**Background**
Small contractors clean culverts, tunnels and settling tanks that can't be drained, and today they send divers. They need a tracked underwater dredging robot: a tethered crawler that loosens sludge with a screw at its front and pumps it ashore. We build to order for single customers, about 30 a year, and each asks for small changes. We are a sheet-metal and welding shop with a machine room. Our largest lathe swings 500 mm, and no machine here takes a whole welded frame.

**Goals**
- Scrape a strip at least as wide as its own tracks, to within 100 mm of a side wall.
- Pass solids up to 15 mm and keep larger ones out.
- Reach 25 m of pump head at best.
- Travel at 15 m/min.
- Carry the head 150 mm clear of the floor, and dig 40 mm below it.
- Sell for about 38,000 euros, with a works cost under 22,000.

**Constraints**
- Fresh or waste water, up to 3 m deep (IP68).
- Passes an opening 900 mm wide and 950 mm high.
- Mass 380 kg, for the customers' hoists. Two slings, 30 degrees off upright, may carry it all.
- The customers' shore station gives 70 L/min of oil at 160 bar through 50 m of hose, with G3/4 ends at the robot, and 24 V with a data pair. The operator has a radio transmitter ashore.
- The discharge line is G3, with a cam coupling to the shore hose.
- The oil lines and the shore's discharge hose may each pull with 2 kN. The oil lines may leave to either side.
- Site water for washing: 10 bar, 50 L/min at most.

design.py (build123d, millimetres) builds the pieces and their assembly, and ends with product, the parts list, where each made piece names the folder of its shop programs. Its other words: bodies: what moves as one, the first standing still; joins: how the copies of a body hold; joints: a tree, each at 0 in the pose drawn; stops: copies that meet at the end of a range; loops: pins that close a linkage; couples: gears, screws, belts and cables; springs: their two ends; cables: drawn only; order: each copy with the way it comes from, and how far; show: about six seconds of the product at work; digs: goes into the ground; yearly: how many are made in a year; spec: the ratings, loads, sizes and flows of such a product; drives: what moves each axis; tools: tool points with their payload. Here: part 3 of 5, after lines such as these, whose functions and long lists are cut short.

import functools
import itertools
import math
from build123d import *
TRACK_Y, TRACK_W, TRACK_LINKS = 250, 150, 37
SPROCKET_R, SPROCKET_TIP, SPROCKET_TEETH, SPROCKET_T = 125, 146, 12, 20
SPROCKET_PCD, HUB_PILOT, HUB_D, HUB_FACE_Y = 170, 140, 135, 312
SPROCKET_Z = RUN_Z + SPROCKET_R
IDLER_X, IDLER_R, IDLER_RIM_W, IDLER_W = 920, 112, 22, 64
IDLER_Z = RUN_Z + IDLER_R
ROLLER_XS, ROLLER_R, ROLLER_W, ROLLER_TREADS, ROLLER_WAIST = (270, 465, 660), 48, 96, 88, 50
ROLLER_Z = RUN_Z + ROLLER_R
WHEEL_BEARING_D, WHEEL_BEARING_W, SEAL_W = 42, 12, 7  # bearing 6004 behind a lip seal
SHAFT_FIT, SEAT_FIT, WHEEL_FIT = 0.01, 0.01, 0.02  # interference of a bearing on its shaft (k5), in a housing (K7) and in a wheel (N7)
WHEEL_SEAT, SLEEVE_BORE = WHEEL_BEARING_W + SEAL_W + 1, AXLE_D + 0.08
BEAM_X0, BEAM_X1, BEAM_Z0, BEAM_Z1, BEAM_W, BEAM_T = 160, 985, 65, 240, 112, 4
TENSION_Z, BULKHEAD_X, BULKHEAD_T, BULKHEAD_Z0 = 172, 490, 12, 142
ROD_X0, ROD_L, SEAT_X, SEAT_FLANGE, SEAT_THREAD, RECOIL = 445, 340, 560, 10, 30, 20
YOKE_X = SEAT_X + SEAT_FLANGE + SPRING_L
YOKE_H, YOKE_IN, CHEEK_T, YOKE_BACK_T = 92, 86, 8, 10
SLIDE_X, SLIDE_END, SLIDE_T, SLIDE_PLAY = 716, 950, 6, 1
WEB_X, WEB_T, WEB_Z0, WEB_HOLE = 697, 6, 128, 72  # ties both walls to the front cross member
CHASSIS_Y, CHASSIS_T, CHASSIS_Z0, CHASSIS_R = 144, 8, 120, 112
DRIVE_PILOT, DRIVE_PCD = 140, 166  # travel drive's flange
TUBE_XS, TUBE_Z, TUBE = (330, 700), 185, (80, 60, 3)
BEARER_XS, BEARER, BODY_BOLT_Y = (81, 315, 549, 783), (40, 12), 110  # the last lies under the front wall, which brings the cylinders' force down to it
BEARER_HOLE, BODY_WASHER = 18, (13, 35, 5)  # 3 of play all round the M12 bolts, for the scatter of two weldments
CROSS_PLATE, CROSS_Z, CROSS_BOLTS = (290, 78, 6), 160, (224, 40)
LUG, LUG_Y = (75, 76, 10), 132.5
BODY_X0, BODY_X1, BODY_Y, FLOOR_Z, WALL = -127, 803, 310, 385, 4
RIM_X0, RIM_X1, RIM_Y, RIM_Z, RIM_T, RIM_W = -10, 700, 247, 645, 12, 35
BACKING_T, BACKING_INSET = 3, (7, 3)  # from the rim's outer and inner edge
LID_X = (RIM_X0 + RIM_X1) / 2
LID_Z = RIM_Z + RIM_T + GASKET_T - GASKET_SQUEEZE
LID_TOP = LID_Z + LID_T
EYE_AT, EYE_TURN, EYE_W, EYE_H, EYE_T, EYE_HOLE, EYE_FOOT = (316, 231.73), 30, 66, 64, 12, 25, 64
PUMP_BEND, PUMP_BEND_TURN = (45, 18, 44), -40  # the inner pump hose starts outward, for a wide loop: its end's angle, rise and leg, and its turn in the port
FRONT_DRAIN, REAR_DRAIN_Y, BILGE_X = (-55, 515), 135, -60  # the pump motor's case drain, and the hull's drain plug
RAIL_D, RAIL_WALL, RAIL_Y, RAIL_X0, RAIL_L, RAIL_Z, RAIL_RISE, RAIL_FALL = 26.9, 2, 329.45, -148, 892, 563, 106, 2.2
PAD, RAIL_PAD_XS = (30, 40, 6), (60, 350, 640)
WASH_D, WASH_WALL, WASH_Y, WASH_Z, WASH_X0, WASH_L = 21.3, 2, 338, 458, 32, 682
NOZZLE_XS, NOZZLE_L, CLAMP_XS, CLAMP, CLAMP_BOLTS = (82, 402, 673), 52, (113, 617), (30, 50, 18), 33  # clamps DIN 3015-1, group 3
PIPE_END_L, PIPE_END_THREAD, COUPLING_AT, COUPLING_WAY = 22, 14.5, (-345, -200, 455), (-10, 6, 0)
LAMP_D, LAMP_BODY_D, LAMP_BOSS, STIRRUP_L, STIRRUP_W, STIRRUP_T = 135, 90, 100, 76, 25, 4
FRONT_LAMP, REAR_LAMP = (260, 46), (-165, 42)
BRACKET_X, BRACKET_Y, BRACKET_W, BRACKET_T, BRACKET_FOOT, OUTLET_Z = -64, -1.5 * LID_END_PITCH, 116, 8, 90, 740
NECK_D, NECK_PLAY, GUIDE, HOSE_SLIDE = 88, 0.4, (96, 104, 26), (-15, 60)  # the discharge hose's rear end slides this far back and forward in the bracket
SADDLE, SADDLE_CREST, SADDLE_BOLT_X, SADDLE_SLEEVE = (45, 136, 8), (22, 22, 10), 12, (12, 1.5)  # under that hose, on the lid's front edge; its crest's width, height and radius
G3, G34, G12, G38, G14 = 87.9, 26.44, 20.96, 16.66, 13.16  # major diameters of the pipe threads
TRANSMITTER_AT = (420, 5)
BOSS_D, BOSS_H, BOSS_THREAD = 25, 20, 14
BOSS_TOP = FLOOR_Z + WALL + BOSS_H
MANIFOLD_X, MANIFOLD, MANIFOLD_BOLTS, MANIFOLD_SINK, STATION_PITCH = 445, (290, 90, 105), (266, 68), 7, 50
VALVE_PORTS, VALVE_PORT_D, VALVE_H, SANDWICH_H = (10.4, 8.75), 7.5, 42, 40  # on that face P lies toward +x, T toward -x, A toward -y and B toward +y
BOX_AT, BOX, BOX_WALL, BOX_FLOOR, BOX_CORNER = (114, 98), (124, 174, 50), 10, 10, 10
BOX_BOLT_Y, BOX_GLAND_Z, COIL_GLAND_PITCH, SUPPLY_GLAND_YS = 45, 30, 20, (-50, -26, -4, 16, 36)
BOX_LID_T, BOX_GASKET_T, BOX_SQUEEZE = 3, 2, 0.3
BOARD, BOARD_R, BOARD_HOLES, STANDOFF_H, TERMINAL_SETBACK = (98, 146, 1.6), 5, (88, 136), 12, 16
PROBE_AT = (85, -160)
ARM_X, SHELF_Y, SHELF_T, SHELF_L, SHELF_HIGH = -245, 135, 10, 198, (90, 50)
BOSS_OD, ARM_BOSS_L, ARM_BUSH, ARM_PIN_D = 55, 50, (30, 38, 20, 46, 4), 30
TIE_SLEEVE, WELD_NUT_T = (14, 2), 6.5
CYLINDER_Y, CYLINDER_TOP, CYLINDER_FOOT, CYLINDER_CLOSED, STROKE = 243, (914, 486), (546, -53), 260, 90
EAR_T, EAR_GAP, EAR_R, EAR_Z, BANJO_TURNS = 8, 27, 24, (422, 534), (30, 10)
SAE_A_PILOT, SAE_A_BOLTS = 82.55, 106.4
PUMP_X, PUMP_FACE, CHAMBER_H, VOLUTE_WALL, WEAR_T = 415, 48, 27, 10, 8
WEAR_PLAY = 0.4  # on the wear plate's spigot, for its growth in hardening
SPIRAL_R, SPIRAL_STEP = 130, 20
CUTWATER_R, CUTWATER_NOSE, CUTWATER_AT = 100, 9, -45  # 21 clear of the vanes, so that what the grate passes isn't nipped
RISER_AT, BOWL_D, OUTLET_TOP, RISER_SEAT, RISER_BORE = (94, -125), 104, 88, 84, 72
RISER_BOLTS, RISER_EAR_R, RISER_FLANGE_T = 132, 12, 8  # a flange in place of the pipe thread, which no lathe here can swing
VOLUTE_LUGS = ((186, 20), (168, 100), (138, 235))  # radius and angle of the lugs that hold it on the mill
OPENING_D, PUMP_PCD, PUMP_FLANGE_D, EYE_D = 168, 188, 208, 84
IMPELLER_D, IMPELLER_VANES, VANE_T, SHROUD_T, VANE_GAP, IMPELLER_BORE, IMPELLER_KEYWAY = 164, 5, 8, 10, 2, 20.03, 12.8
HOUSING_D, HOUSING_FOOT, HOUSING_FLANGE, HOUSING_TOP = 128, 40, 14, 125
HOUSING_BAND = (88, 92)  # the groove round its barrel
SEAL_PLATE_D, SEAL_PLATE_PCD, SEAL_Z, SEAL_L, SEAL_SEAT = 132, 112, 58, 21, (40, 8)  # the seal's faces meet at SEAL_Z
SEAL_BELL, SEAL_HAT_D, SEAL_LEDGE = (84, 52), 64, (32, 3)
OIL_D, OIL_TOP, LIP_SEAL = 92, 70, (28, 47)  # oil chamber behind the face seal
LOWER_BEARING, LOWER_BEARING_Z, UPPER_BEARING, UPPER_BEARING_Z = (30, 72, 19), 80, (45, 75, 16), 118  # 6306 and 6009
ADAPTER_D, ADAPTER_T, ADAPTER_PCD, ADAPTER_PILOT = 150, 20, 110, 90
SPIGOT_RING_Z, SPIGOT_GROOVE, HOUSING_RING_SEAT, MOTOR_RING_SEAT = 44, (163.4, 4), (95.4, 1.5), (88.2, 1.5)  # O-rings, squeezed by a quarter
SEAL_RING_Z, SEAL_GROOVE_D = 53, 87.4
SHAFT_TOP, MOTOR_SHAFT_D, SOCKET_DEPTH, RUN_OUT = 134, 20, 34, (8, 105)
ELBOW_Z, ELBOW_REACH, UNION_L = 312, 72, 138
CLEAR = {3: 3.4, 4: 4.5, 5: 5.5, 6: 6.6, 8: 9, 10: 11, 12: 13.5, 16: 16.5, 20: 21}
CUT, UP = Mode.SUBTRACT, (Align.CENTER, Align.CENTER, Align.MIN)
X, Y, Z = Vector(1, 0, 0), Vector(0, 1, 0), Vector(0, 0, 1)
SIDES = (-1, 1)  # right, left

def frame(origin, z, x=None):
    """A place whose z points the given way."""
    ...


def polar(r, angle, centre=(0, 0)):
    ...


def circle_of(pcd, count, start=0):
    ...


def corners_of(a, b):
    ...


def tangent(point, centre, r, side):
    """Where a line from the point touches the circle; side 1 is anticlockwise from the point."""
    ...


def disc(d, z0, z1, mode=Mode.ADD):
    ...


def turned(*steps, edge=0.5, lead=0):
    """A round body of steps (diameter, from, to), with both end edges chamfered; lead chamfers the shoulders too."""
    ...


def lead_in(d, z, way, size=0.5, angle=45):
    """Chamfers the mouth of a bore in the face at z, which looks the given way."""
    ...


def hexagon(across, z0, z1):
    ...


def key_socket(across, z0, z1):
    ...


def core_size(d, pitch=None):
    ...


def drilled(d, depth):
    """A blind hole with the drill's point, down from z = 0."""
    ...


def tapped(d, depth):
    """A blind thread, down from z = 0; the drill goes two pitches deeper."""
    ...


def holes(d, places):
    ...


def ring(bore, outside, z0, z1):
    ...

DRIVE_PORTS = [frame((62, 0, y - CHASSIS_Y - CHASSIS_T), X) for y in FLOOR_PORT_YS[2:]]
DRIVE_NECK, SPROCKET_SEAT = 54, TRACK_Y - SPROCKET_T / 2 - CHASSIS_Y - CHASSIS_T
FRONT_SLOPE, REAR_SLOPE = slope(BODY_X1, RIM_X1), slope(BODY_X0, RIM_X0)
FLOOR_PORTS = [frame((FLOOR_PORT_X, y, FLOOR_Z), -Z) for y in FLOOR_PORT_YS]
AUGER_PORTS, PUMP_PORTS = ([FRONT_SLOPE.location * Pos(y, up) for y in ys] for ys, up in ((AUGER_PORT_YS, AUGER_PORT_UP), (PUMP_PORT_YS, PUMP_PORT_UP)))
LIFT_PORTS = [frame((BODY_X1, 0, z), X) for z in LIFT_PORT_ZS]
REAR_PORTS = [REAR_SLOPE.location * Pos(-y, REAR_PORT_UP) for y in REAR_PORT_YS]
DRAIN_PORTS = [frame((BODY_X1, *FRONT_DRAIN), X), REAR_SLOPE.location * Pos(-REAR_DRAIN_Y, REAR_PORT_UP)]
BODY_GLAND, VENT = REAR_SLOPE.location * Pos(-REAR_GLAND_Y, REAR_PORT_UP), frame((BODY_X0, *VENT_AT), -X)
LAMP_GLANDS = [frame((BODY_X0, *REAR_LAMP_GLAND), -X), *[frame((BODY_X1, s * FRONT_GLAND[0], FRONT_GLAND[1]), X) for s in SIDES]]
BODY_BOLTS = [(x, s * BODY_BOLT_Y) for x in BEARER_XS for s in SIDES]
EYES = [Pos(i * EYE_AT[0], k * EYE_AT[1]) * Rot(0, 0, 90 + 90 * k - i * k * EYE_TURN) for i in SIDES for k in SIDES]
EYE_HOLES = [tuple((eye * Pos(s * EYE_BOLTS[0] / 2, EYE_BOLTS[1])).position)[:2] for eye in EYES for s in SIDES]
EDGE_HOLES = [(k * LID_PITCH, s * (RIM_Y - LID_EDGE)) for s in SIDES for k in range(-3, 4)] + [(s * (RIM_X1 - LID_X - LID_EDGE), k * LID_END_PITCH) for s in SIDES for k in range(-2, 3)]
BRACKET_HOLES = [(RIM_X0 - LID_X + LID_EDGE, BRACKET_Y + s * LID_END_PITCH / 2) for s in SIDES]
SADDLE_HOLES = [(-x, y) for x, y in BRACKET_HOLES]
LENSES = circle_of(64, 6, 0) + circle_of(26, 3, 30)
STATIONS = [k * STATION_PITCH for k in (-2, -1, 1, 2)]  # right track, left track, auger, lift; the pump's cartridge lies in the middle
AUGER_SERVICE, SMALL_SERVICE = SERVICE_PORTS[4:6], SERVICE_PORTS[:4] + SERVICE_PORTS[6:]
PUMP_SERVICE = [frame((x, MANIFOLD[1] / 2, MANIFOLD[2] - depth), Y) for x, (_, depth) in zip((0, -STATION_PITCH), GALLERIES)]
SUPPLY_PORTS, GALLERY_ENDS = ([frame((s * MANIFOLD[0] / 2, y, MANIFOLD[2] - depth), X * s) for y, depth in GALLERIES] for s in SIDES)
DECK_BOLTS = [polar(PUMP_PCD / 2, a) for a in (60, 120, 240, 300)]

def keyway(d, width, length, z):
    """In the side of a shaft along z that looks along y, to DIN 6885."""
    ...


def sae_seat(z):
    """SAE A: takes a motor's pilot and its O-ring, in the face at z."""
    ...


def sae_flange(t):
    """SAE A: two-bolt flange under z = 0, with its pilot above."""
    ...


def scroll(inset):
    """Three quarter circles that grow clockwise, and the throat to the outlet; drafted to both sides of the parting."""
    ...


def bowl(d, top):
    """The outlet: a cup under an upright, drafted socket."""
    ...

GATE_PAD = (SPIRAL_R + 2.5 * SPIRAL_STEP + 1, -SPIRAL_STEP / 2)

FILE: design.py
def volute_outside(stock=0):
    with BuildPart() as casting:
        add(scroll(0))
        with Locations(frame((0, 0, 0), Z), frame((0, 0, 0), -Z)):
            Cone(PUMP_FLANGE_D / 2 + 2, PUMP_FLANGE_D / 2, PUMP_FACE + stock, align=UP)
        with Locations(RISER_AT):
            add(bowl(BOWL_D, OUTLET_TOP + stock))
        with BuildSketch(mode=Mode.PRIVATE) as ears:  # for the riser's flange
            with Locations(RISER_AT):
                SlotCenterToCenter(RISER_BOLTS, 2 * RISER_EAR_R + 2)
        extrude(ears.sketch, OUTLET_TOP + stock, taper=1.2)
        extrude(ears.sketch, -12, taper=30)
        with Locations(Vector(RISER_AT).normalized() * PUMP_FLANGE_D / 2):  # web between flange and outlet
            Cone(30, 28, PUMP_FACE - 3, align=UP)
        with Locations(*[frame((*polar(*lug), 0), Z * s) for lug in VOLUTE_LUGS for s in SIDES]):
            Cone(18, 17, 7, align=UP)
        with BuildSketch():  # pad that the gate is milled back to
            with Locations(GATE_PAD):
                Rectangle(14, 34)
        extrude(amount=6, taper=5, both=True)
    return casting.part


def volute_inside():
    nose, outer = polar(CUTWATER_R + CUTWATER_NOSE, CUTWATER_AT), (RISER_AT[0] - 38, -SPIRAL_R)
    with BuildPart() as room:
        add(scroll(VOLUTE_WALL))
        with BuildSketch():  # cutwater
            Polygon(polar(70, CUTWATER_AT - 90, polar(CUTWATER_R, CUTWATER_AT)), outer, tangent(outer, nose, CUTWATER_NOSE, 1), polar(CUTWATER_R, CUTWATER_AT), align=None)
            with Locations(nose):
                Circle(CUTWATER_NOSE)
        extrude(amount=CHAMBER_H + 1, both=True, mode=CUT)
        with Locations(RISER_AT):
            add(bowl(RISER_SEAT - 4, OUTLET_TOP))
    return room.part


RISER_DEPTH, RISER_THREAD, RING_LEAD = 30, (10, 20), (1.2, 30)
RISER_HOLES = [polar(RISER_BOLTS / 2, a, RISER_AT) for a in (0, 180)]


def make_volute():
    with BuildPart() as volute:
        add(volute_outside())
        add(volute_inside(), mode=CUT)
        disc(OPENING_D, -PUMP_FACE, PUMP_FACE, CUT)
        for way in SIDES:
            lead_in(OPENING_D, way * PUMP_FACE, way, *RING_LEAD)
        with Locations(RISER_AT):
            disc(RISER_SEAT, OUTLET_TOP - RISER_DEPTH, OUTLET_TOP, CUT)
            lead_in(RISER_SEAT, OUTLET_TOP, 1, *RING_LEAD)
        with Locations(*[(x, y, OUTLET_TOP) for x, y in RISER_HOLES]):
            tapped(*RISER_THREAD)
        with Locations(*[polar(*lug) for lug in VOLUTE_LUGS]):
            disc(CLEAR[6], -7, 7, CUT)
        with Locations(GATE_PAD):
            Box(10, 40, 14, align=(Align.MIN, Align.CENTER, Align.CENTER), mode=CUT)
        with Locations(*[(x, y, PUMP_FACE) for x, y in circle_of(PUMP_PCD, 6, 30)], *[frame((x, y, -PUMP_FACE), -Z) for x, y in DECK_BOLTS]):
            tapped(8, 14)
    return volute.part


def spigot(z0, z1, play=0.1):
    """Steps of what closes an opening of the volute, with the groove of its O-ring."""
    near, far = (math.copysign(SPIGOT_RING_Z, z0) + s * SPIGOT_GROOVE[1] / 2 for s in SIDES)
    return (OPENING_D - play, z0, near), (SPIGOT_GROOVE[0], near, far), (OPENING_D - play, far, z1)


def make_wear_plate():
    with BuildPart() as plate:
        turned((PUMP_FLANGE_D, -PUMP_FACE - WEAR_T, -PUMP_FACE), *spigot(-PUMP_FACE, -CHAMBER_H, WEAR_PLAY), edge=1)
        disc(EYE_D, -PUMP_FACE - WEAR_T, 0, CUT)
        lead_in(EYE_D, -CHAMBER_H, 1, 6)
        with Locations(*DECK_BOLTS):
            disc(CLEAR[8], -PUMP_FACE - WEAR_T, -PUMP_FACE, CUT)
    return plate.part


IMPELLER_BACK, IMPELLER_NOSE, VANE_TIP = CHAMBER_H + SHROUD_T, 4, VANE_GAP - CHAMBER_H


def impeller_casting(stock=0):
    """Shroud, hub and back-swept vanes; stock lies on the faces that are turned."""
    r = IMPELLER_D / 2 + stock
    with BuildPart() as wheel:
        with BuildSketch(Plane.XZ) as half:
            Polygon((0, IMPELLER_NOSE - stock), (18, IMPELLER_NOSE - stock), (21, CHAMBER_H), (r, CHAMBER_H), (r + 0.15 * stock, IMPELLER_BACK + stock), (0, IMPELLER_BACK + stock), align=None)
            fillet(half.vertices().sort_by_distance((21, CHAMBER_H, 0))[0], 6)
        revolve(axis=Axis.Z)
        with BuildSketch(Plane.XY.offset(CHAMBER_H)):
            with PolarLocations(0, IMPELLER_VANES):
                SlotArc(Edge.make_three_point_arc(polar(36, 0), polar(54, 32), polar(IMPELLER_D / 2 - VANE_T / 2 - 3.5, 62)), VANE_T + 1)
        extrude(amount=VANE_TIP - stock - CHAMBER_H, taper=1.2)
        shroud = wheel.faces().filter_by(Plane.XY).filter_by_position(Axis.Z, CHAMBER_H - 0.1, CHAMBER_H + 0.1)[0]
        fillet([edge for root in shroud.inner_wires() if root.center(CenterOf.MASS).length > 40 for edge in root.edges()], 2.5)
    return wheel.part


def make_impeller():
    with BuildPart() as impeller:
        add(impeller_casting())
        disc(IMPELLER_BORE, IMPELLER_NOSE, IMPELLER_BACK, CUT)
        with Locations((0, 0, IMPELLER_NOSE)):
            Box(IMPELLER_KEYWAY, 6, IMPELLER_BACK - IMPELLER_NOSE, align=(Align.MIN, Align.CENTER, Align.MIN), mode=CUT)
    return impeller.part


LIP_SEAL_Z, BEARING_ROOM_Z = LOWER_BEARING_Z - 1 - SEAL_W, LOWER_BEARING_Z + LOWER_BEARING[2] + 5
HOUSING_BORES = ((SEAL_PLATE_D + 0.4, HOUSING_FOOT, PUMP_FACE), (OIL_D, PUMP_FACE, OIL_TOP), (LIP_SEAL[1] - 3, OIL_TOP, LIP_SEAL_Z), (LIP_SEAL[1], LIP_SEAL_Z, LOWER_BEARING_Z - 1),
                 (LOWER_BEARING[1] - 7, LOWER_BEARING_Z - 1, LOWER_BEARING_Z), (LOWER_BEARING[1] - SEAT_FIT, LOWER_BEARING_Z, BEARING_ROOM_Z), (ADAPTER_PILOT, BEARING_ROOM_Z, HOUSING_TOP),
                 (HOUSING_RING_SEAT[0], HOUSING_TOP - HOUSING_RING_SEAT[1], HOUSING_TOP))
HOUSING_EYE = polar(90, 240)  # its ring swings 8 clear of the barrel as it is screwed in
SEAL_SCREWS = [frame((x, y, HOUSING_FOOT), -Z) for x, y in circle_of(SEAL_PLATE_PCD, 4, 45)]
OIL_PORTS, OIL_THREAD, OIL_WAY = [frame((s * HOUSING_D / 2, 0, OIL_TOP), X * s) for s in SIDES], 13, 25  # to fill, and to drain and sample


def make_bearing_housing():
    top = PUMP_FACE + HOUSING_FLANGE
    with BuildPart() as housing:
        turned(*spigot(HOUSING_FOOT, PUMP_FACE), (PUMP_FLANGE_D - 2, PUMP_FACE, top), (HOUSING_D, top, HOUSING_TOP), edge=1)
        add(ring(HOUSING_D - 3, HOUSING_D + 1, *HOUSING_BAND), mode=CUT)
        for d, z0, z1 in HOUSING_BORES:
            disc(d, z0, z1, CUT)
        lead_in(OIL_D, PUMP_FACE, -1, *RING_LEAD)
        lead_in(LIP_SEAL[1], LOWER_BEARING_Z - 1, 1, 0.6, 30)
        lead_in(LOWER_BEARING[1] - SEAT_FIT, BEARING_ROOM_Z, 1, 1)
        lead_in(ADAPTER_PILOT, HOUSING_TOP - HOUSING_RING_SEAT[1], 1, 0.4)
        with Locations(*circle_of(PUMP_PCD, 6, 30)):
            disc(CLEAR[8], PUMP_FACE, top, CUT)
        with Locations(HOUSING_EYE):
            disc(8, PUMP_FACE, top, CUT)
        with Locations(*[(x, y, HOUSING_TOP) for x, y in circle_of(ADAPTER_PCD, 4, 45)]):
            tapped(8, 15)
        with Locations(*[screw * Pos(0, 0, HOUSING_FOOT - PUMP_FACE) for screw in SEAL_SCREWS]):
            tapped(6, 14)
        with Locations(*OIL_PORTS):
            tapped(G14, OIL_THREAD)
            drilled(core_size(G14), OIL_WAY)
    return housing.part


SEAL_SINK_D, SEAL_PLATE_TOP = 13.7, SEAL_Z + SEAL_SEAT[1] + SEAL_LEDGE[1]


def make_seal_plate():
    """Closes the oil chamber from below. The face seal's head turns in its open bell, and the slurry's pressure holds the seat against its ledge."""
    near, far = (SEAL_RING_Z + s * SPIGOT_GROOVE[1] / 2 for s in SIDES)
    with BuildPart() as plate:
        turned((SEAL_PLATE_D, HOUSING_FOOT, PUMP_FACE), (OIL_D - 0.1, PUMP_FACE, near), (SEAL_GROOVE_D, near, far), (OIL_D - 0.1, far, SEAL_Z), (SEAL_HAT_D, SEAL_Z, SEAL_PLATE_TOP))
        with Locations((0, 0, HOUSING_FOOT)):
            Cone(SEAL_BELL[0] / 2, SEAL_BELL[1] / 2, SEAL_Z - HOUSING_FOOT, align=UP, mode=CUT)
        disc(SEAL_SEAT[0], SEAL_Z, SEAL_Z + SEAL_SEAT[1], CUT)
        disc(SEAL_LEDGE[0], SEAL_Z, SEAL_PLATE_TOP, CUT)
        lead_in(SEAL_SEAT[0], SEAL_Z, -1, 0.8, 30)
        with Locations(*SEAL_SCREWS):
            CounterSinkHole(CLEAR[6] / 2, SEAL_SINK_D / 2, counter_sink_angle=90)
    return plate.part


ADAPTER_TOP = HOUSING_TOP + ADAPTER_T


def make_motor_adapter():
    """SAE A face; the upper bearing slides in its spigot (H7)."""
    foot, seat = UPPER_BEARING_Z - 1, UPPER_BEARING[1] + 0.02
    with BuildPart() as adapter:
        turned((ADAPTER_PILOT - 0.05, foot, HOUSING_TOP), (ADAPTER_D, HOUSING_TOP, ADAPTER_TOP), edge=1)
        disc(UPPER_BEARING[1] - 7, foot, ADAPTER_TOP, CUT)
        disc(seat, foot, UPPER_BEARING_Z + UPPER_BEARING[2] + 0.2, CUT)
        lead_in(seat, foot, -1, 1)
        sae_seat(ADAPTER_TOP)
        with Locations(*circle_of(ADAPTER_PCD, 4, 45)):
            disc(CLEAR[8], HOUSING_TOP, ADAPTER_TOP, CUT)
            disc(14, ADAPTER_TOP - 9, ADAPTER_TOP, CUT)
        with Locations(*circle_of(SAE_A_BOLTS, 2, 90)):
            disc(10, HOUSING_TOP, ADAPTER_TOP, CUT)
    return adapter.part


IMPELLER_KEY_Z, MOTOR_KEY_Z, SOCKET_D = 21, 121, MOTOR_SHAFT_D + 0.1
SHAFT_SEATS = ((25, IMPELLER_BACK, OIL_TOP + 1), (LIP_SEAL[0], OIL_TOP + 1, LOWER_BEARING_Z - 1), (LOWER_BEARING[0] + SHAFT_FIT, LOWER_BEARING_Z - 1, LOWER_BEARING_Z + LOWER_BEARING[2]),
               (UPPER_BEARING[0] + SHAFT_FIT, UPPER_BEARING_Z, SHAFT_TOP))


def make_pump_shaft():
    """The motor's shaft plugs into the socket in its top, whose wall closes over the key."""
    collar = UPPER_BEARING_Z - 6
    with BuildPart() as shaft:
        turned((20, IMPELLER_NOSE + 1, IMPELLER_BACK), *SHAFT_SEATS[:3], (38, SHAFT_SEATS[2][2], collar), (52, collar, UPPER_BEARING_Z), SHAFT_SEATS[3], edge=0.8, lead=0.8)
        disc(SOCKET_D, SHAFT_TOP - SOCKET_DEPTH, SHAFT_TOP, CUT)
        lead_in(SOCKET_D, SHAFT_TOP, 1)
        with Locations((0, 0, RUN_OUT[1])):  # keyway to DIN 6885; its broach runs out into a cross hole
            Box(IMPELLER_KEYWAY, 6, SOCKET_DEPTH, align=(Align.MIN, Align.CENTER, Align.MIN), mode=CUT)
            with Locations(frame((0, 0, 0), X)):
                disc(RUN_OUT[0], 0, 20, CUT)
        with Locations(frame((0, 0, IMPELLER_NOSE + 1), -Z)):
            tapped(8, 19)
        keyway(20, 6, 25, IMPELLER_KEY_Z)
    return shaft.part


def make_bearing_spacer():
    """Stands between the outer rings, so that the adapter keeps both in place."""
    length = UPPER_BEARING_Z - LOWER_BEARING_Z - LOWER_BEARING[2] - 0.1
    with BuildPart() as spacer:
        turned((LOWER_BEARING[1] - 0.2, 0, length))
        disc(LOWER_BEARING[1] - 7, 0, length, CUT)
    return spacer.part


def make_mechanical_seal_seat():
    return ring(27, 35, 0, SEAL_SEAT[1])


def make_mechanical_seal_cup():
    return ring(35, SEAL_SEAT[0] + 0.7, 0, SEAL_SEAT[1])


def make_mechanical_seal_head():
    """The slurry stands outside it and the oil inside. Its bellows grips the shaft, and its spring stands on the impeller's back."""
    with BuildPart() as head:
        turned((38, SEAL_Z - SEAL_L, SEAL_Z - 7), (42, SEAL_Z - 7, SEAL_Z - 2), (34, SEAL_Z - 2, SEAL_Z))
        disc(24.92, SEAL_Z - SEAL_L, SEAL_Z, CUT)
        disc(27, SEAL_Z - 7, SEAL_Z, CUT)
    return head.part


PUMP_MOTOR_H = 132
PUMP_MOTOR_PORTS = [frame((0, s * 21, -PUMP_MOTOR_H), -Z) for s in SIDES]
PUMP_MOTOR_DRAIN = frame((-30, 0, -PUMP_MOTOR_H), -Z, -Y)

def make_pump_motor():
    """Gear motor; its shaft points along z, and its flange's ears along x."""
    with BuildPart() as motor:
        sae_flange(12)
        with BuildSketch(Plane.XY.offset(-12)):
            RectangleRounded(84, 104, 16)
        extrude(amount=12 - PUMP_MOTOR_H)
        for z in (-36, -108):  # joints of the gear housing and its covers
            with BuildSketch(Plane.XY.offset(z)):
                Rectangle(100, 120)
                RectangleRounded(82, 102, 15, mode=CUT)
            extrude(amount=1.5, mode=CUT)
        with Locations(*[(x, y, -PUMP_MOTOR_H) for x, y in corners_of(84, 44) + corners_of(30, 104)]):  # flutes of the extruded housing
            disc(5, 0, PUMP_MOTOR_H - 12, CUT)
        with Locations(*circle_of(SAE_A_BOLTS, 2)):
            disc(CLEAR[10], -12, 0, CUT)
        with Locations(*PUMP_MOTOR_PORTS):
            disc(G34, -15, 0, CUT)
        with Locations(PUMP_MOTOR_DRAIN):
            disc(G14, -12, 0, CUT)
        disc(MOTOR_SHAFT_D + 0.1, -30, 6, CUT)
    return motor.part


def make_pump_motor_shaft():
    with BuildPart() as shaft:
        turned((MOTOR_SHAFT_D, ADAPTER_TOP - 40, ADAPTER_TOP + 30), edge=1)
        keyway(MOTOR_SHAFT_D, 6, 25, MOTOR_KEY_Z)
    return shaft.part


RISER_TOP = ELBOW_Z - ELBOW_REACH + 17
RISER_RING_Z, RISER_STEP_Z = OUTLET_TOP - 22, RISER_TOP - 120


def make_riser():
    """Spigot with its O-ring, beaded socket, and a G3 thread for the elbow."""
    foot, neck, collar = OUTLET_TOP - RISER_DEPTH + 0.5, OUTLET_TOP + RISER_FLANGE_T, OUTLET_TOP + 72
    plug, groove = RISER_SEAT - 0.1, RISER_SEAT - 4.6
    with BuildPart() as riser:
        turned((plug, foot, RISER_RING_Z - 2), (groove, RISER_RING_Z - 2, RISER_RING_Z + 2), (plug, RISER_RING_Z + 2, neck), (104, neck, neck + 8), (99, neck + 8, collar - 8), (104, collar - 8, collar),
               (G3, collar, RISER_TOP - 30), (G3 - 3.4, RISER_TOP - 30, RISER_TOP - 25), (G3, RISER_TOP - 25, RISER_TOP), edge=1.5)
        disc(RISER_BORE, foot, RISER_TOP, CUT)
        disc(RISER_BORE + 5, RISER_STEP_Z, RISER_TOP, CUT)
    return riser.part


def make_riser_flange():
    with BuildPart() as flange:
        with BuildSketch() as blank:
            Circle(BOWL_D / 2 + 1)
            SlotCenterToCenter(RISER_BOLTS, 2 * RISER_EAR_R)
            fillet([v for v in blank.vertices() if abs(v.X) < RISER_BOLTS / 2 - 1], 10)
            Circle(RISER_SEAT / 2 + 0.1, mode=CUT)
            holes(CLEAR[10], circle_of(RISER_BOLTS, 2))
        extrude(amount=RISER_FLANGE_T)
    return flange.part


def make_discharge_elbow():
    """G3 female; its legs point along x and z."""
    bend = 52
    with BuildPart() as elbow:
        with BuildSketch(Plane.XY.offset(bend)):
            Circle(48)
            Circle(41, mode=CUT)
        revolve(axis=Axis((bend, 0, bend), -Y), revolution_arc=90)
        with Locations(frame((0, 0, 0), X), frame((0, 0, 0), Z)):
            disc(96, bend, ELBOW_REACH)
            disc(101, ELBOW_REACH - 8, ELBOW_REACH)
            disc(82, bend, ELBOW_REACH, CUT)
            disc(G3, ELBOW_REACH - 18, ELBOW_REACH, CUT)
    return elbow.part


DISCHARGE_D, TAIL_L, NECK_THREAD = 78, 66, 18
NECK_L = BRACKET_T + GUIDE[2] + HOSE_SLIDE[1] - HOSE_SLIDE[0]


def make_front_union():
    """Nipple, union nut and ferrule of the braided hose."""
    with BuildPart() as union:
        turned((G3, -16, 62), (80, 62, 100), (86, 100, UNION_L), edge=1.5)
        add(hexagon(92, 64, 92))
        disc(RISER_BORE, -16, UNION_L, CUT)
        disc(DISCHARGE_D + 0.4, UNION_L - 30, UNION_L, CUT)
    return union.part


def make_rear_union():
    """Ferrule, nut and long plain neck, with the coupling's thread at its end."""
    with BuildPart() as union:
        turned((G3, -NECK_L - NECK_THREAD, -NECK_L), (NECK_D, -NECK_L, 0), (102, 0, 4), (84, 4, 34), (86, 34, TAIL_L), edge=1.5)
        add(hexagon(92, 4, 30))
        disc(RISER_BORE + 4, -NECK_L - NECK_THREAD, 0, CUT)
        disc(RISER_BORE, 0, TAIL_L, CUT)
        disc(DISCHARGE_D + 0.4, TAIL_L - 30, TAIL_L, CUT)
    return union.part


def make_cam_coupling():
    """Cam-and-groove coupler with its two levers, and the hose tail locked in it."""
    with BuildPart() as coupling:
        turned((102, 0, 8), (98, 8, 36), (80, 36, 44), (75, 44, 50), (72, 50, 70), (76, 70, 75), (72, 75, 98), (76, 98, 106), edge=2)
        for s in SIDES:
            with Locations((s * 54, 0, 20)):
                Box(16, 22, 20)
            with Locations((s * 57, 0, 52)):
                Box(7, 12, 58)
            with Locations(frame((s * 57, 0, 90), X)):
                Torus(13, 1.8)
        disc(62, 0, 106, CUT)
        disc(G3, 0, NECK_THREAD + 2, CUT)
    return coupling.part


# ---------------------------------------------------------------- Radio transmitter: it lies on the lid, with its front toward -y

def make_transmitter_base():
    with BuildPart() as base:
        with BuildSketch():
            RectangleRounded(205, 105, 16)
        extrude(amount=48, taper=-8)
    return base.part


def make_transmitter_case():
    with BuildPart() as case:
        with BuildSketch(Plane.XY.offset(48)):
            RectangleRounded(232, 128, 18)
        extrude(amount=48, taper=5)
        chamfer(case.edges().group_by(Axis.Z)[-1], 7)
        with Locations(*[(s * x, -62, 48) for s in SIDES for x in (60, 78)]):  # ribs under the front ledge
            Box(4, 8, 36, align=UP)
        with Locations((0, -62, 84)):
            Box(176, 10, 5, align=UP)
        with Locations(frame((0, -62, 54), -Y)):  # screw of the base
            disc(7, 0, 4)
            key_socket(3, 2, 5)
    return case.part


def make_transmitter_joystick():
    with BuildPart() as stick:
        turned((30, 0, 6), (20, 6, 10), (26, 10, 15), (17, 15, 19), (22, 19, 24), (9, 24, 32), (18, 32, 54), edge=2)
    return stick.part


def make_transmitter_switch():
    with BuildPart() as switch:
        turned((13, 0, 4), (5, 4, 17))
    return switch.part


def make_transmitter_guard():
    with BuildPart() as guard:
        with BuildSketch(Plane.XZ.offset(-34)):
            Polygon((-98, 0), (-76, 0), (-66, 52), (66, 52), (76, 0), (98, 0), (84, 68), (-84, 68), align=None)
        extrude(amount=-16)
        with BuildSketch(Plane.YZ.offset(-84), Plane.YZ.offset(84)):
            Polygon((-50, 0), (-24, 0), (-32, 18), (36, 44), (36, 64), (-50, 30), align=None)
        extrude(amount=8, both=True)
        with Locations(*[frame((0, 42, z), X) for z in (12, 24)]):
            disc(5, -80, 80)
    return guard.part


def make_transmitter_grip():
    with BuildPart() as grip:
        with BuildSketch(Plane.XZ):
            Polygon((92, 56), (110, 56), (140, 26), (130, 6), (104, 0), (96, 0), (96, 8), (120, 16), (123, 26), (104, 43), (92, 43), align=None)
        extrude(amount=11, both=True)
    return grip.part


def make_stop_button():
    with BuildPart() as button:
        turned((14, 0, 8), (26, 8, 18), edge=3)
    return button.part


def make_transmitter_knob():
    with BuildPart() as knob:
        turned((22, 0, 6), (17, 6, 16), edge=1.5)
    return knob.part


def make_transmitter_strap():
    """Both ends are fixed to the base; the loop lies on the lid."""
    with BuildPart() as strap:
        with BuildSketch():
            SlotArc(Edge.make_spline([Vector(p) for p in ((-98, -12), (-190, 12), (-218, -26), (-140, -66), (-42, -112), (40, -96), (82, -48))]), 4)
        extrude(amount=36)
        add(make_transmitter_base(), mode=CUT)
    return strap.part


# ---------------------------------------------------------------- Standard parts

HEX = {6: (10, 4, 5.2), 8: (13, 5.3, 6.8), 10: (16, 6.4, 8.4), 12: (18, 7.5, 10.8), 20: (30, 12.5, 18)}  # across flats, head, nut
CAP = {4: (7, 3), 5: (8.5, 4), 6: (10, 5), 8: (13, 6), 10: (16, 8), 12: (18, 10)}  # head, key
WASHER = {8: (8.4, 16, 1.6), 10: (10.5, 20, 2), 12: (13, 24, 2.5), 20: (21, 37, 3)}


@functools.cache
def make_bolt(d, length):
    with BuildPart() as bolt:
        turned((d, -length, 1), edge=0.6)
        add(hexagon(HEX[d][0], 0, HEX[d][1]))
    return bolt.part


@functools.cache
def make_cap_screw(d, length):
    with BuildPart() as screw:
        turned((d, -length, 0), (CAP[d][0], 0, d), edge=0.1 * d)
        key_socket(CAP[d][1], 0.45 * d, d)
    return screw.part


def make_countersunk_screw(d, length):
    with BuildPart() as screw:
        turned((d, -length, -1), edge=0.6)
        with Locations((0, 0, -0.62 * d)):
            Cone(d / 2, 1.12 * d, 0.62 * d, align=UP)
        key_socket(CAP[d][1] - 1, -0.44 * d, 2)
    return screw.part


def make_set_screw(d, length):
    with BuildPart() as screw:
        turned((d, -length, 0), edge=0.6)
        key_socket(d / 2, -3, 2)
    return screw.part


def make_board_screw():
    with BuildPart() as screw:
        turned((3, -6, 0), (5.6, 0, 2.4), edge=0.4)
    return screw.part


def make_standoff():
    with BuildPart() as standoff:
        add(hexagon(5.5, 0, STANDOFF_H))
        disc(3, -6, 0)
        disc(3, STANDOFF_H - 7, STANDOFF_H, CUT)
    return standoff.part


@functools.cache
def make_nut(d, insert=0):
    with BuildPart() as nut:
        add(hexagon(HEX[d][0], 0, HEX[d][2]))
        if insert:
            turned((0.94 * HEX[d][0], HEX[d][2] - 1, HEX[d][2] + insert), edge=0.25 * insert)
        disc(d, 0, 2 * d, CUT)
    return nut.part


def make_washer(d):
    bore, outside, t = WASHER[d]
    return ring(bore, outside, 0, t)


def make_weld_nut():
    with BuildPart() as nut:
        add(hexagon(14, 0, WELD_NUT_T))
        disc(8, 0, WELD_NUT_T, CUT)
    return nut.part


def make_threaded_rod():
    with BuildPart() as rod:
        turned((20, -ROD_L, 0), edge=0.6)
    return rod.part


def make_eye_bolt():
    with BuildPart() as bolt:
        turned((8, -13, 0), (20, 0, 5), edge=0.7)
        with Locations(frame((0, 0, 18), Y)):
            Torus(14, 4)
    return bolt.part


def make_key(width, height, length):
    with BuildPart() as key:
        with BuildSketch():
            SlotOverall(length, width)
        extrude(amount=height)
    return key.part


def make_circlip():
    with BuildPart() as clip:
        with BuildSketch():
            with Locations((0, 0.5)):
                Circle(11.6)
            with Locations((0, -10.6)):
                RectangleRounded(11.6, 5, 1)
            Circle(9.5, mode=CUT)
            Rectangle(3.6, 20, align=(Align.CENTER, Align.MAX), mode=CUT)
            holes(2, [(-3.8, -11), (3.8, -11)])
        extrude(amount=1.2)
    return clip.part


def make_lip_seal(bore, outside):
    """The air side lies on z = 0."""
    r, big = bore / 2, outside / 2
    with BuildPart() as seal:
        with BuildSketch(Plane.XZ):
            Polygon((r + 1.5, 0), (big - 0.5, 0), (big, 0.7), (big, SEAL_W), (big - 2, SEAL_W), (big - 2, 2), (r + 2.2, 2), (r + 2.2, 6.6), (r + 1.6, 6.6), (r, 5), (r + 1.4, 2), align=None)
        revolve(axis=Axis.Z)
    return seal.part


def make_inner_ring(bore, outside, width):
    return ring(bore, race(bore, outside), 0, width)


def make_outer_ring(bore, outside, width):
    """With its balls and seals."""
    with BuildPart() as outer:
        turned((outside, 0, width), edge=0.3)
        disc(race(bore, outside) + 0.1, 0, width, CUT)
    return outer.part


def race(bore, outside):
    return round(bore + 0.32 * (outside - bore), 1)


def make_flanged_bush():
    bore, outside, length, flange, t = ARM_BUSH
    with BuildPart() as bush:
        turned((outside + 0.06, t - length, 0), (flange, 0, t), edge=0.6)
        disc(bore, -length, t, CUT)
    return bush.part


def make_o_ring(bore, cord):
    with BuildPart() as seal:
        Torus((bore + cord) / 2, cord / 2)
    return seal.part


def make_plug(thread, collar, depth):
    with BuildPart() as plug:
        turned((thread, -depth, 0), (collar, 0, 4))
        key_socket(thread / 2 - 0.4, -3, 7)
    return plug.part


def make_taper_plug():
    with BuildPart() as plug:
        turned((G14, -10, 1), edge=0.8)
        add(hexagon(9, 0.5, 8))
    return plug.part


def make_hull_vent():
    """Its poppet lies under the cap, and lets out what an oil leak or the sun's heat drives before it."""
    with BuildPart() as vent:
        turned((20, -14, 1), (24, 1, 18), edge=1)
        add(hexagon(27, 0, 8))
        disc(12, -14, 6, CUT)
        with Locations(*circle_of(14, 6)):
            disc(4, 12, 18, CUT)
    return vent.part


GLAND_L = {12: 19, 20: 21}


def make_gland(d, cable, thread_l, across):
    with BuildPart() as gland:
        turned((d, -thread_l, 0), (d + 1, 0, GLAND_L[d]), edge=1)
        add(hexagon(across, 0, 5))
        add(hexagon(d + 2, 6, 13))
        disc(cable + 0.2, -thread_l, GLAND_L[d], CUT)
    return gland.part


def make_locknut(d, across, t):
    with BuildPart() as nut:
        add(hexagon(across, -WALL - t, -WALL))
        disc(d, -WALL - t, 0, CUT)
    return nut.part


UNION_OUT, UNION_IN, END_L = 14, 26, 50


def make_bulkhead_union(thread, shank, across):
    """A female port at each end; the hexagon seats on the wall's outer face."""
    with BuildPart() as union:
        turned((shank, -UNION_IN, 1), edge=1)
        add(hexagon(across, 0, UNION_OUT))
        disc(thread - 7, -UNION_IN, UNION_OUT, CUT)
        disc(thread, UNION_OUT - 15, UNION_OUT, CUT)
        disc(thread, -UNION_IN, 15 - UNION_IN, CUT)
    return union.part


def ferrule(hose, z0, z1):
    turned((hose + 6, z0, z0 + 6), (hose + 4.5, z0 + 6, z1 - 5), (hose + 6, z1 - 5, z1), edge=1)
    disc(hose + 0.2, z1 - 12, z1, CUT)


def make_hose_end(thread, across, hose):
    with BuildPart() as end:
        turned((thread, -11, 1), (hose - 2, 1, 16), edge=0.8)
        add(hexagon(across, 0, 11))
        ferrule(hose, 14, END_L)
        disc(min(0.6 * hose, 0.7 * thread), -11, END_L, CUT)
    return end.part


ELBOW_R, HOSE_ELBOW = 24, (90, 30, 44)  # a bent hose end: its radius; its angle, rise and leg


def bent_mouth(angle, rise, leg):
    return Pos(ELBOW_R, 0, rise) * Rot(0, angle, 0) * Pos(-ELBOW_R, 0, leg) * Rot(0, 0, 90)


ELBOW_MOUTH = bent_mouth(*HOSE_ELBOW)


def make_elbow_hose_end(thread, across, hose, bend=HOSE_ELBOW):
    tube, bore, (angle, rise, leg) = hose - 3, hose - 8, bend
    with BuildPart() as end:
        turned((thread, -11, 1), (tube, 1, rise), edge=0.8)
        add(hexagon(across, 0, 14))
        disc(bore, -11, rise, CUT)
        with BuildSketch(Plane.XY.offset(rise)):
            Circle(tube / 2)
            Circle(bore / 2, mode=CUT)
        revolve(axis=Axis((ELBOW_R, 0, rise), Y), revolution_arc=angle)
        with Locations(bent_mouth(*bend)):
            disc(tube, -leg, -34)
            ferrule(hose, -36, 0)
            disc(bore, -leg, 0, CUT)
    return end.part


BANJO_MOUTH = frame((62, 0, 11), X)


def make_banjo():
    with BuildPart() as banjo:
        turned((G14, -10, 0), (22, 0, 19), edge=0.8)
        add(hexagon(19, 19, 27))
        with Locations(BANJO_MOUTH):
            disc(10, -56, -34)
            ferrule(13, -36, 0)
            disc(6, -62, 0, CUT)
        disc(6, -10, 14, CUT)
    return banjo.part


TEE_MOUTHS = [frame((s * 60, 0, 24), X * s) for s in SIDES]


def make_lift_tee():
    with BuildPart() as tee:
        turned((G14, -11, 1), (17, 1, 34), edge=0.8)
        add(hexagon(19, 0, 11))
        with Locations(*TEE_MOUTHS):
            disc(12, -56, -34)
            ferrule(13, -36, 0)
            disc(6, -60, 0, CUT)
        disc(7, -11, 28, CUT)
    return tee.part


VALVE_L, WASH_TEE_L = 62, 58
WASH_BRANCH = frame((0, 24, WASH_TEE_L - 24), Y, Z)


def make_wash_valve():
    """Ball valve along z, male below and female above; its stem points along x."""
    with BuildPart() as valve:
        turned((G38, -10, 1), (20, 1, 20), (25, 20, 44), (20, 44, VALVE_L - 1), edge=0.8)
        add(hexagon(22, 0, 12))
        add(hexagon(22, VALVE_L - 13, VALVE_L))
        with Locations(frame((0, 0, 32), X)):
            disc(13, 0, 22)
            disc(6.7, 0, 22, CUT)
        disc(10, -10, VALVE_L, CUT)
        disc(G38, VALVE_L - 12, VALVE_L, CUT)
        with Locations((0, 0, 32)):
            Sphere(7.15, mode=CUT)
    return valve.part


def make_wash_valve_lever():
    """Ball, stem and lever, shut: the stem lies along z and the lever along x."""
    with BuildPart() as lever:
        Sphere(7)
        disc(6.5, 0, 27)
        Cylinder(5, 16, rotation=(0, 90, 0), mode=CUT)
        with BuildSketch(Plane.XY.offset(22.3)):
            with Locations((24, 0)):
                RectangleRounded(64, 14, 5)
        extrude(amount=3)
        add(hexagon(9, 25.3, 30))
    return lever.part


def make_wash_tee():
    with BuildPart() as tee:
        turned((G38, -10, 1), (23, 1, WASH_TEE_L - 1), edge=0.8)
        add(hexagon(24, 0, 12))
        add(hexagon(24, WASH_TEE_L - 10, WASH_TEE_L))
        with Locations(WASH_BRANCH):
            disc(22, -24, 0)
            disc(G38, -12, 0, CUT)
            disc(10, -24, 0, CUT)
        disc(10, -10, WASH_TEE_L, CUT)
        disc(G38, WASH_TEE_L - 12, WASH_TEE_L, CUT)
    return tee.part


COUPLING_L = 112


def make_quick_coupling():
    """Both halves, with their hose ferrules."""
    with BuildPart() as coupling:
        turned((24, 0, 30), (20, 30, 44), (34, 44, 52), (31, 52, 70), (34, 70, 76), (22, 76, 86), (24, 86, COUPLING_L), edge=1)
        add(hexagon(27, 30, 40))
        add(hexagon(27, 77, 86))
        disc(18.2, 0, COUPLING_L, CUT)
    return coupling.part


# ---------------------------------------------------------------- Places of the copies, right before left

def each(places, *within):
    return [place * inner for place in places for inner in within]


def outboard(x, y, z):
    """A place on each side, with its z pointing away from the middle."""
    return [frame((x, s * y, z), Y * s) for s in SIDES]


def ends(z):
    """A place at each end of an axis, looking outward."""
    return [frame((0, 0, s * z), Z * s) for s in SIDES]


def spots(points, z=0):
    return [Pos(x, y, z) for x, y in points]


HERE, FLIP = Location(), Rot(180, 0, 0)
BEAMS = [Pos(0, s * TRACK_Y) for s in SIDES]
DRIVES = outboard(0, CHASSIS_Y + CHASSIS_T, SPROCKET_Z)
ROLLERS = each(BEAMS, *[frame((x, 0, ROLLER_Z), Y) for x in ROLLER_XS])
IDLERS = each(BEAMS, frame((IDLER_X, 0, IDLER_Z), Y))
CROSS = frame((-CHASSIS_R - 2 - LUG[2], 0, CROSS_Z), -X)
SLIDE_OFF = (YOKE_H + SLIDE_T) / 2 + SLIDE_PLAY


def on_rod(x):
    return each(BEAMS, frame((x, 0, TENSION_Z), X))


UNDERCARRIAGE = {
    "Chassis plate": [Pos(0, s * (CHASSIS_Y + CHASSIS_T / 2)) for s in SIDES],
    "Cross member": [Pos(x, 0, TUBE_Z) for x in TUBE_XS],
    "Body bearer": [Pos(x, 0, FLOOR_Z - BEARER[1]) for x in BEARER_XS],
    "Drive collar": DRIVES,
    "Cross plate lug": [frame((-CHASSIS_R - 2, s * LUG_Y, CROSS_Z), -X, Y * s) for s in SIDES],
    "Cross plate": [CROSS],
    "Cross plate washer": each([CROSS], *spots(corners_of(*CROSS_BOLTS), CROSS_PLATE[2])),
    "Cross plate bolt": each([CROSS], *spots(corners_of(*CROSS_BOLTS), CROSS_PLATE[2] + WASHER[10][2])),
    "Track beam": [Pos(0, s * (TRACK_Y - (BEAM_W - BEAM_T) / 2)) for s in SIDES],
    "Right side guard": BEAMS[:1],
    "Left side guard": BEAMS[1:],
    "Beam end": each(BEAMS, Pos(BEAM_X0, 0)),
    "Tensioner bulkhead": each(BEAMS, Pos(BULKHEAD_X, 0)),
    "Frame web": each(BEAMS, Pos(WEB_X, 0)),
    "Slide bar": [beam * Pos(0, 0, IDLER_Z + SLIDE_OFF) * turn for beam, s in zip(BEAMS, SIDES) for turn in (FLIP, HERE)[::s]],
    "Slide fork": each(BEAMS, Pos(0, 0, IDLER_Z - SLIDE_OFF)),
    "Bottom roller": ROLLERS,
    "Roller axle": ROLLERS,
    "Roller bearing inner": each(ROLLERS, *ends(ROLLER_W / 2 - WHEEL_SEAT)),
    "Roller bearing outer": each(ROLLERS, *ends(ROLLER_W / 2 - WHEEL_SEAT)),
    "Roller sleeve": each(ROLLERS, *ends(ROLLER_W / 2 - WHEEL_SEAT + WHEEL_BEARING_W)),
    "Roller seal": each(ROLLERS, *ends(ROLLER_W / 2 - SEAL_W)),
    "Roller washer": each(ROLLERS, *ends(BEAM_W / 2)),
    "Roller bolt": each(ROLLERS, *ends(BEAM_W / 2 + WASHER[12][2])),
    "Idler": IDLERS,
    "Idler axle": IDLERS,
    "Idler spacer": IDLERS,
    "Idler bearing inner": each(IDLERS, *ends(IDLER_W / 2 - WHEEL_SEAT)),
    "Idler bearing outer": each(IDLERS, *ends(IDLER_W / 2 - WHEEL_SEAT)),
    "Idler sleeve": each(IDLERS, *ends(IDLER_W / 2 - WHEEL_SEAT + WHEEL_BEARING_W)),
    "Idler seal": each(IDLERS, *ends(IDLER_W / 2 - SEAL_W)),
    "Yoke cheek": each(IDLERS, *ends((YOKE_IN + CHEEK_T) / 2)),
    "Yoke back": each(BEAMS, Pos(YOKE_X, 0, IDLER_Z)),
    "Tension rod": on_rod(ROD_X0 + ROD_L),
    "Lock nut": each(on_rod(BULKHEAD_X), FLIP),
    "Tension nut": on_rod(BULKHEAD_X + BULKHEAD_T),
    "Spring seat": on_rod(SEAT_X),
    "Recoil spring": on_rod(SEAT_X + SEAT_FLANGE),
    "Preload nut": on_rod(YOKE_X + YOKE_BACK_T),
    "Travel drive motor": DRIVES,
    "Travel drive hub": DRIVES,
    "Drive bolt": each(each(DRIVES, *spots(circle_of(DRIVE_PCD, 8, 22.5), -CHASSIS_T)), FLIP),
    "Drive hose end": each(DRIVES, *DRIVE_PORTS),
    "Sprocket": each(DRIVES, Pos(0, 0, SPROCKET_SEAT)),
    "Sprocket bolt": each(DRIVES, *spots(circle_of(SPROCKET_PCD, 8, 22.5), SPROCKET_SEAT + SPROCKET_T)),
    "Track": each(BEAMS, frame((0, 0, SPROCKET_Z), -Y)),
}

LID = Pos(LID_X, 0, LID_TOP)
RAIL = Pos(RAIL_X0, 0, RAIL_Z) * Rot(0, RAIL_FALL, 0)
RAIL_TOPS = ((0, 0), (RAIL_L, RAIL_RISE))  # rear and front cross rail
WASH_LINES = [Pos(0, s * WASH_Y, WASH_Z) for s in SIDES]
CLAMP_BASES = [frame((x, s * BODY_Y, WASH_Z), Y * s) for s in SIDES for x in CLAMP_XS]
WASH_VALVES = [frame((WASH_X0 - PIPE_END_L, s * WASH_Y, WASH_Z), -X, Y * s) for s in SIDES]
WASH_TEE = WASH_VALVES[0] * Pos(0, 0, VALVE_L) * Rot(0, 0, -20)
WASH_FRONTS = each(WASH_LINES, frame((WASH_X0 + WASH_L + PIPE_END_L, 0, 0), X))
LAMP_PADS = [*[FRONT_SLOPE.location * Pos(s * FRONT_LAMP[0], FRONT_LAMP[1]) for s in SIDES], REAR_SLOPE.location * Pos(-REAR_LAMP[0], REAR_LAMP[1])]
STIRRUPS = each(LAMP_PADS, Pos(0, 0, PAD[2]))
LAMPS = [frame((stirrup * Pos(0, 0, STIRRUP_L)).position, X * way, Y * way) for stirrup, way in zip(STIRRUPS, (1, 1, -1))]
SMALL_PORTS = FLOOR_PORTS + LIFT_PORTS + DRAIN_PORTS
OUTSIDE, INSIDE = Pos(0, 0, UNION_OUT), Pos(0, 0, -UNION_IN) * FLIP
BLOCK, CONTROLS = Pos(MANIFOLD_X, 0, BOSS_TOP), Pos(*BOX_AT, BOSS_TOP)
VALVE_SEATS = [BLOCK * Pos(x, 0, MANIFOLD[2]) for x in STATIONS]
VALVES = VALVE_SEATS[:2] + each(VALVE_SEATS[2:], Pos(0, 0, SANDWICH_H))
BLOCK_BOLTS, BOX_BOLTS = each([BLOCK], *spots(corners_of(*MANIFOLD_BOLTS))), each([CONTROLS], *[Pos(0, s * BOX_BOLT_Y) for s in SIDES])
PROBE = Pos(*PROBE_AT, BOSS_TOP)
BOX_TOP = BOX[2] + BOX_GASKET_T - BOX_SQUEEZE
BILGE = frame((BILGE_X, 0, FLOOR_Z), -Z)
HOSE_GUIDE = frame((BRACKET_X + BRACKET_T, BRACKET_Y, OUTLET_Z), X)
REAR_UNION = HOSE_GUIDE * Pos(0, 0, GUIDE[2] - HOSE_SLIDE[0])
EAR_YS = [s * CYLINDER_Y + k * (EAR_GAP + EAR_T) / 2 for s in SIDES for k in SIDES]
TRANSMITTER, DASH = Pos(*TRANSMITTER_AT, LID_TOP), Pos(*TRANSMITTER_AT, LID_TOP + 96)
DASH_LEAN = math.tan(math.radians(5))

BODY = {
    "Body shell": [HERE],
    "Front wall": [HERE],
    "Rear wall": [HERE],
    "Rim": [Pos(LID_X, 0, RIM_Z)],
    "Rim backing": [Pos(LID_X, 0, RIM_Z - BACKING_T)],
    "Wall rib": [frame((BODY_X1 - WALL, y, FLOOR_Z + WALL), Z, -X) for y in EAR_YS] + [Pos(BODY_X0 + WALL, s * (SHELF_Y - SHELF_T / 2), FLOOR_Z + WALL) for s in SIDES],
    "Floor boss": each([*BLOCK_BOLTS, *BOX_BOLTS, PROBE], Pos(0, 0, -BOSS_H)),
    "Hull boss": spots(BODY_BOLTS, FLOOR_Z + WALL),
    "Drain socket": [BILGE],
    "Drain plug": [BILGE * Pos(0, 0, PIPE_END_L)],
    "Cylinder ear": [Pos(0, y) for y in EAR_YS],
    "Body washer": each(spots(BODY_BOLTS, FLOOR_Z - BEARER[1]), FLIP),
    "Body bolt": each(spots(BODY_BOLTS, FLOOR_Z - BEARER[1] - BODY_WASHER[2]), FLIP),
    "Lid gasket": [Pos(LID_X, 0, RIM_Z + RIM_T)],
    "Gasket stop": each([Pos(LID_X, 0, RIM_Z + RIM_T)], *spots(EYE_HOLES + BRACKET_HOLES)),
    "Lid": [Pos(LID_X, 0, LID_Z)],
    "Lifting eye": each([LID], *EYES),
    "Lid bolt": each([LID], *spots(hole for hole in EDGE_HOLES if hole not in BRACKET_HOLES + SADDLE_HOLES)),
    "Lifting eye bolt": each([LID], *spots(EYE_HOLES, EYE_T)),
    "Long lid bolt": each([LID], *spots(BRACKET_HOLES, BRACKET_T), *spots(SADDLE_HOLES, SADDLE[2] + WASHER[8][2])),
    "Hose bracket": [Pos(BRACKET_X, BRACKET_Y, LID_TOP)],
    "Guide collar": [HOSE_GUIDE],
    "Guide bush": [HOSE_GUIDE],
    "Rear union": [REAR_UNION],
    "Cam coupling": [REAR_UNION * frame((0, 0, -NECK_L), -Z, Y) * Rot(0, 0, 90)],
    "Hose saddle": [LID * Pos(SADDLE_HOLES[0][0] - SADDLE_BOLT_X, BRACKET_Y)],
    "Saddle sleeve": each([LID], *spots(SADDLE_HOLES)),
    "Saddle washer": each([LID], *spots(SADDLE_HOLES, SADDLE[2])),
    "Rail pad": [frame((x, s * BODY_Y, RAIL_Z - 14 - (x - RAIL_X0) * math.tan(math.radians(RAIL_FALL))), Y * s) for s in SIDES for x in RAIL_PAD_XS],
    "Side rail": [RAIL * frame((0, s * RAIL_Y, 0), X) for s in SIDES],
    "Rail post": [RAIL * Pos(RAIL_L, s * RAIL_Y) for s in SIDES],
    "Cross rail": [RAIL * frame((x, s * RAIL_Y, z), -Y * s) for x, z in RAIL_TOPS for s in SIDES],
    "Rail elbow": [RAIL * place for s in SIDES for place in (frame((0, s * RAIL_Y, 0), -Y * s, X), frame((RAIL_L, s * RAIL_Y, 0), Z, -X), frame((RAIL_L, s * RAIL_Y, RAIL_RISE), -Y * s, -Z))],
    "Rail tee": [RAIL * frame((x, 0, z), Y, way) for (x, z), way in zip(RAIL_TOPS, (-X, Z))],
    "Wash pipe": each(WASH_LINES, Pos(WASH_X0, 0)),
    "Nozzle": [line * Pos(x, 0, -NOZZLE_L) * Rot(0, 0, 90 + 90 * s) for line, s in zip(WASH_LINES, SIDES) for x in NOZZLE_XS],
    "Wash pipe end": each(WASH_LINES, frame((WASH_X0, 0, 0), -X), frame((WASH_X0 + WASH_L, 0, 0), X)),
    "Clamp base": CLAMP_BASES,
    "Inner clamp half": each(CLAMP_BASES, Pos(0, 0, WASH_Y - BODY_Y) * FLIP),
    "Outer clamp half": each(CLAMP_BASES, Pos(0, 0, WASH_Y - BODY_Y)),
    "Clamp bolt": each(CLAMP_BASES, *[Pos(0, s * CLAMP_BOLTS / 2, WASH_Y - BODY_Y + CLAMP[2]) for s in SIDES]),
    "Wash valve": WASH_VALVES,
    "Wash valve lever": [frame((WASH_X0 - PIPE_END_L - 32, s * WASH_Y, WASH_Z), Y * s, Z) for s in SIDES],
    "Wash tee": [WASH_TEE],
    "Wash supply elbow": [WASH_TEE * WASH_BRANCH],
    "Wash hose end": [WASH_TEE * Pos(0, 0, WASH_TEE_L), WASH_VALVES[1] * Pos(0, 0, VALVE_L), WASH_FRONTS[1]],
    "Wash plug": WASH_FRONTS[:1],
    "Quick coupling": [frame(COUPLING_AT, COUPLING_WAY)],
    "Lamp pad": LAMP_PADS,
    "Lamp stirrup": STIRRUPS,
    "Lamp housing": LAMPS,
    "Lamp face": LAMPS,
    "Lamp lens": each(LAMPS, *spots(LENSES)),
    "Lamp bolt": each(LAMPS, *[frame((s * (LAMP_BOSS / 2 + STIRRUP_T), 0, 0), X * s) for s in SIDES]),
    "Small union": SMALL_PORTS,
    "Small locknut": SMALL_PORTS + [VENT],
    "Bulkhead union": AUGER_PORTS,
    "Bulkhead locknut": AUGER_PORTS,
    "Supply union": REAR_PORTS + PUMP_PORTS,
    "Supply locknut": REAR_PORTS + PUMP_PORTS,
    "Hull vent": [VENT],
    "Outer hose end": each(FLOOR_PORTS + DRAIN_PORTS[:1], OUTSIDE),
    "Drain hose end": each(DRAIN_PORTS[1:], OUTSIDE),
    "Inner hose end": each(SMALL_PORTS, INSIDE),
    "Auger line end": each(AUGER_PORTS, OUTSIDE) + each(AUGER_PORTS, INSIDE) + each([BLOCK], *AUGER_SERVICE),
    "Pump line end": each(PUMP_PORTS[:1], OUTSIDE) + each(PUMP_PORTS, INSIDE) + each([BLOCK], *PUMP_SERVICE),
    "Pump line elbow": [PUMP_PORTS[1] * OUTSIDE * Rot(0, 0, PUMP_BEND_TURN)],
    "Lift tee": each(LIFT_PORTS, OUTSIDE),
    "Umbilical hose end": each(REAR_PORTS, OUTSIDE),
    "Supply hose end": each(REAR_PORTS, INSIDE) + each([BLOCK], *SUPPLY_PORTS),
    "Body gland": [BODY_GLAND],
    "Gland locknut": [BODY_GLAND],
    "Lamp gland": LAMP_GLANDS,
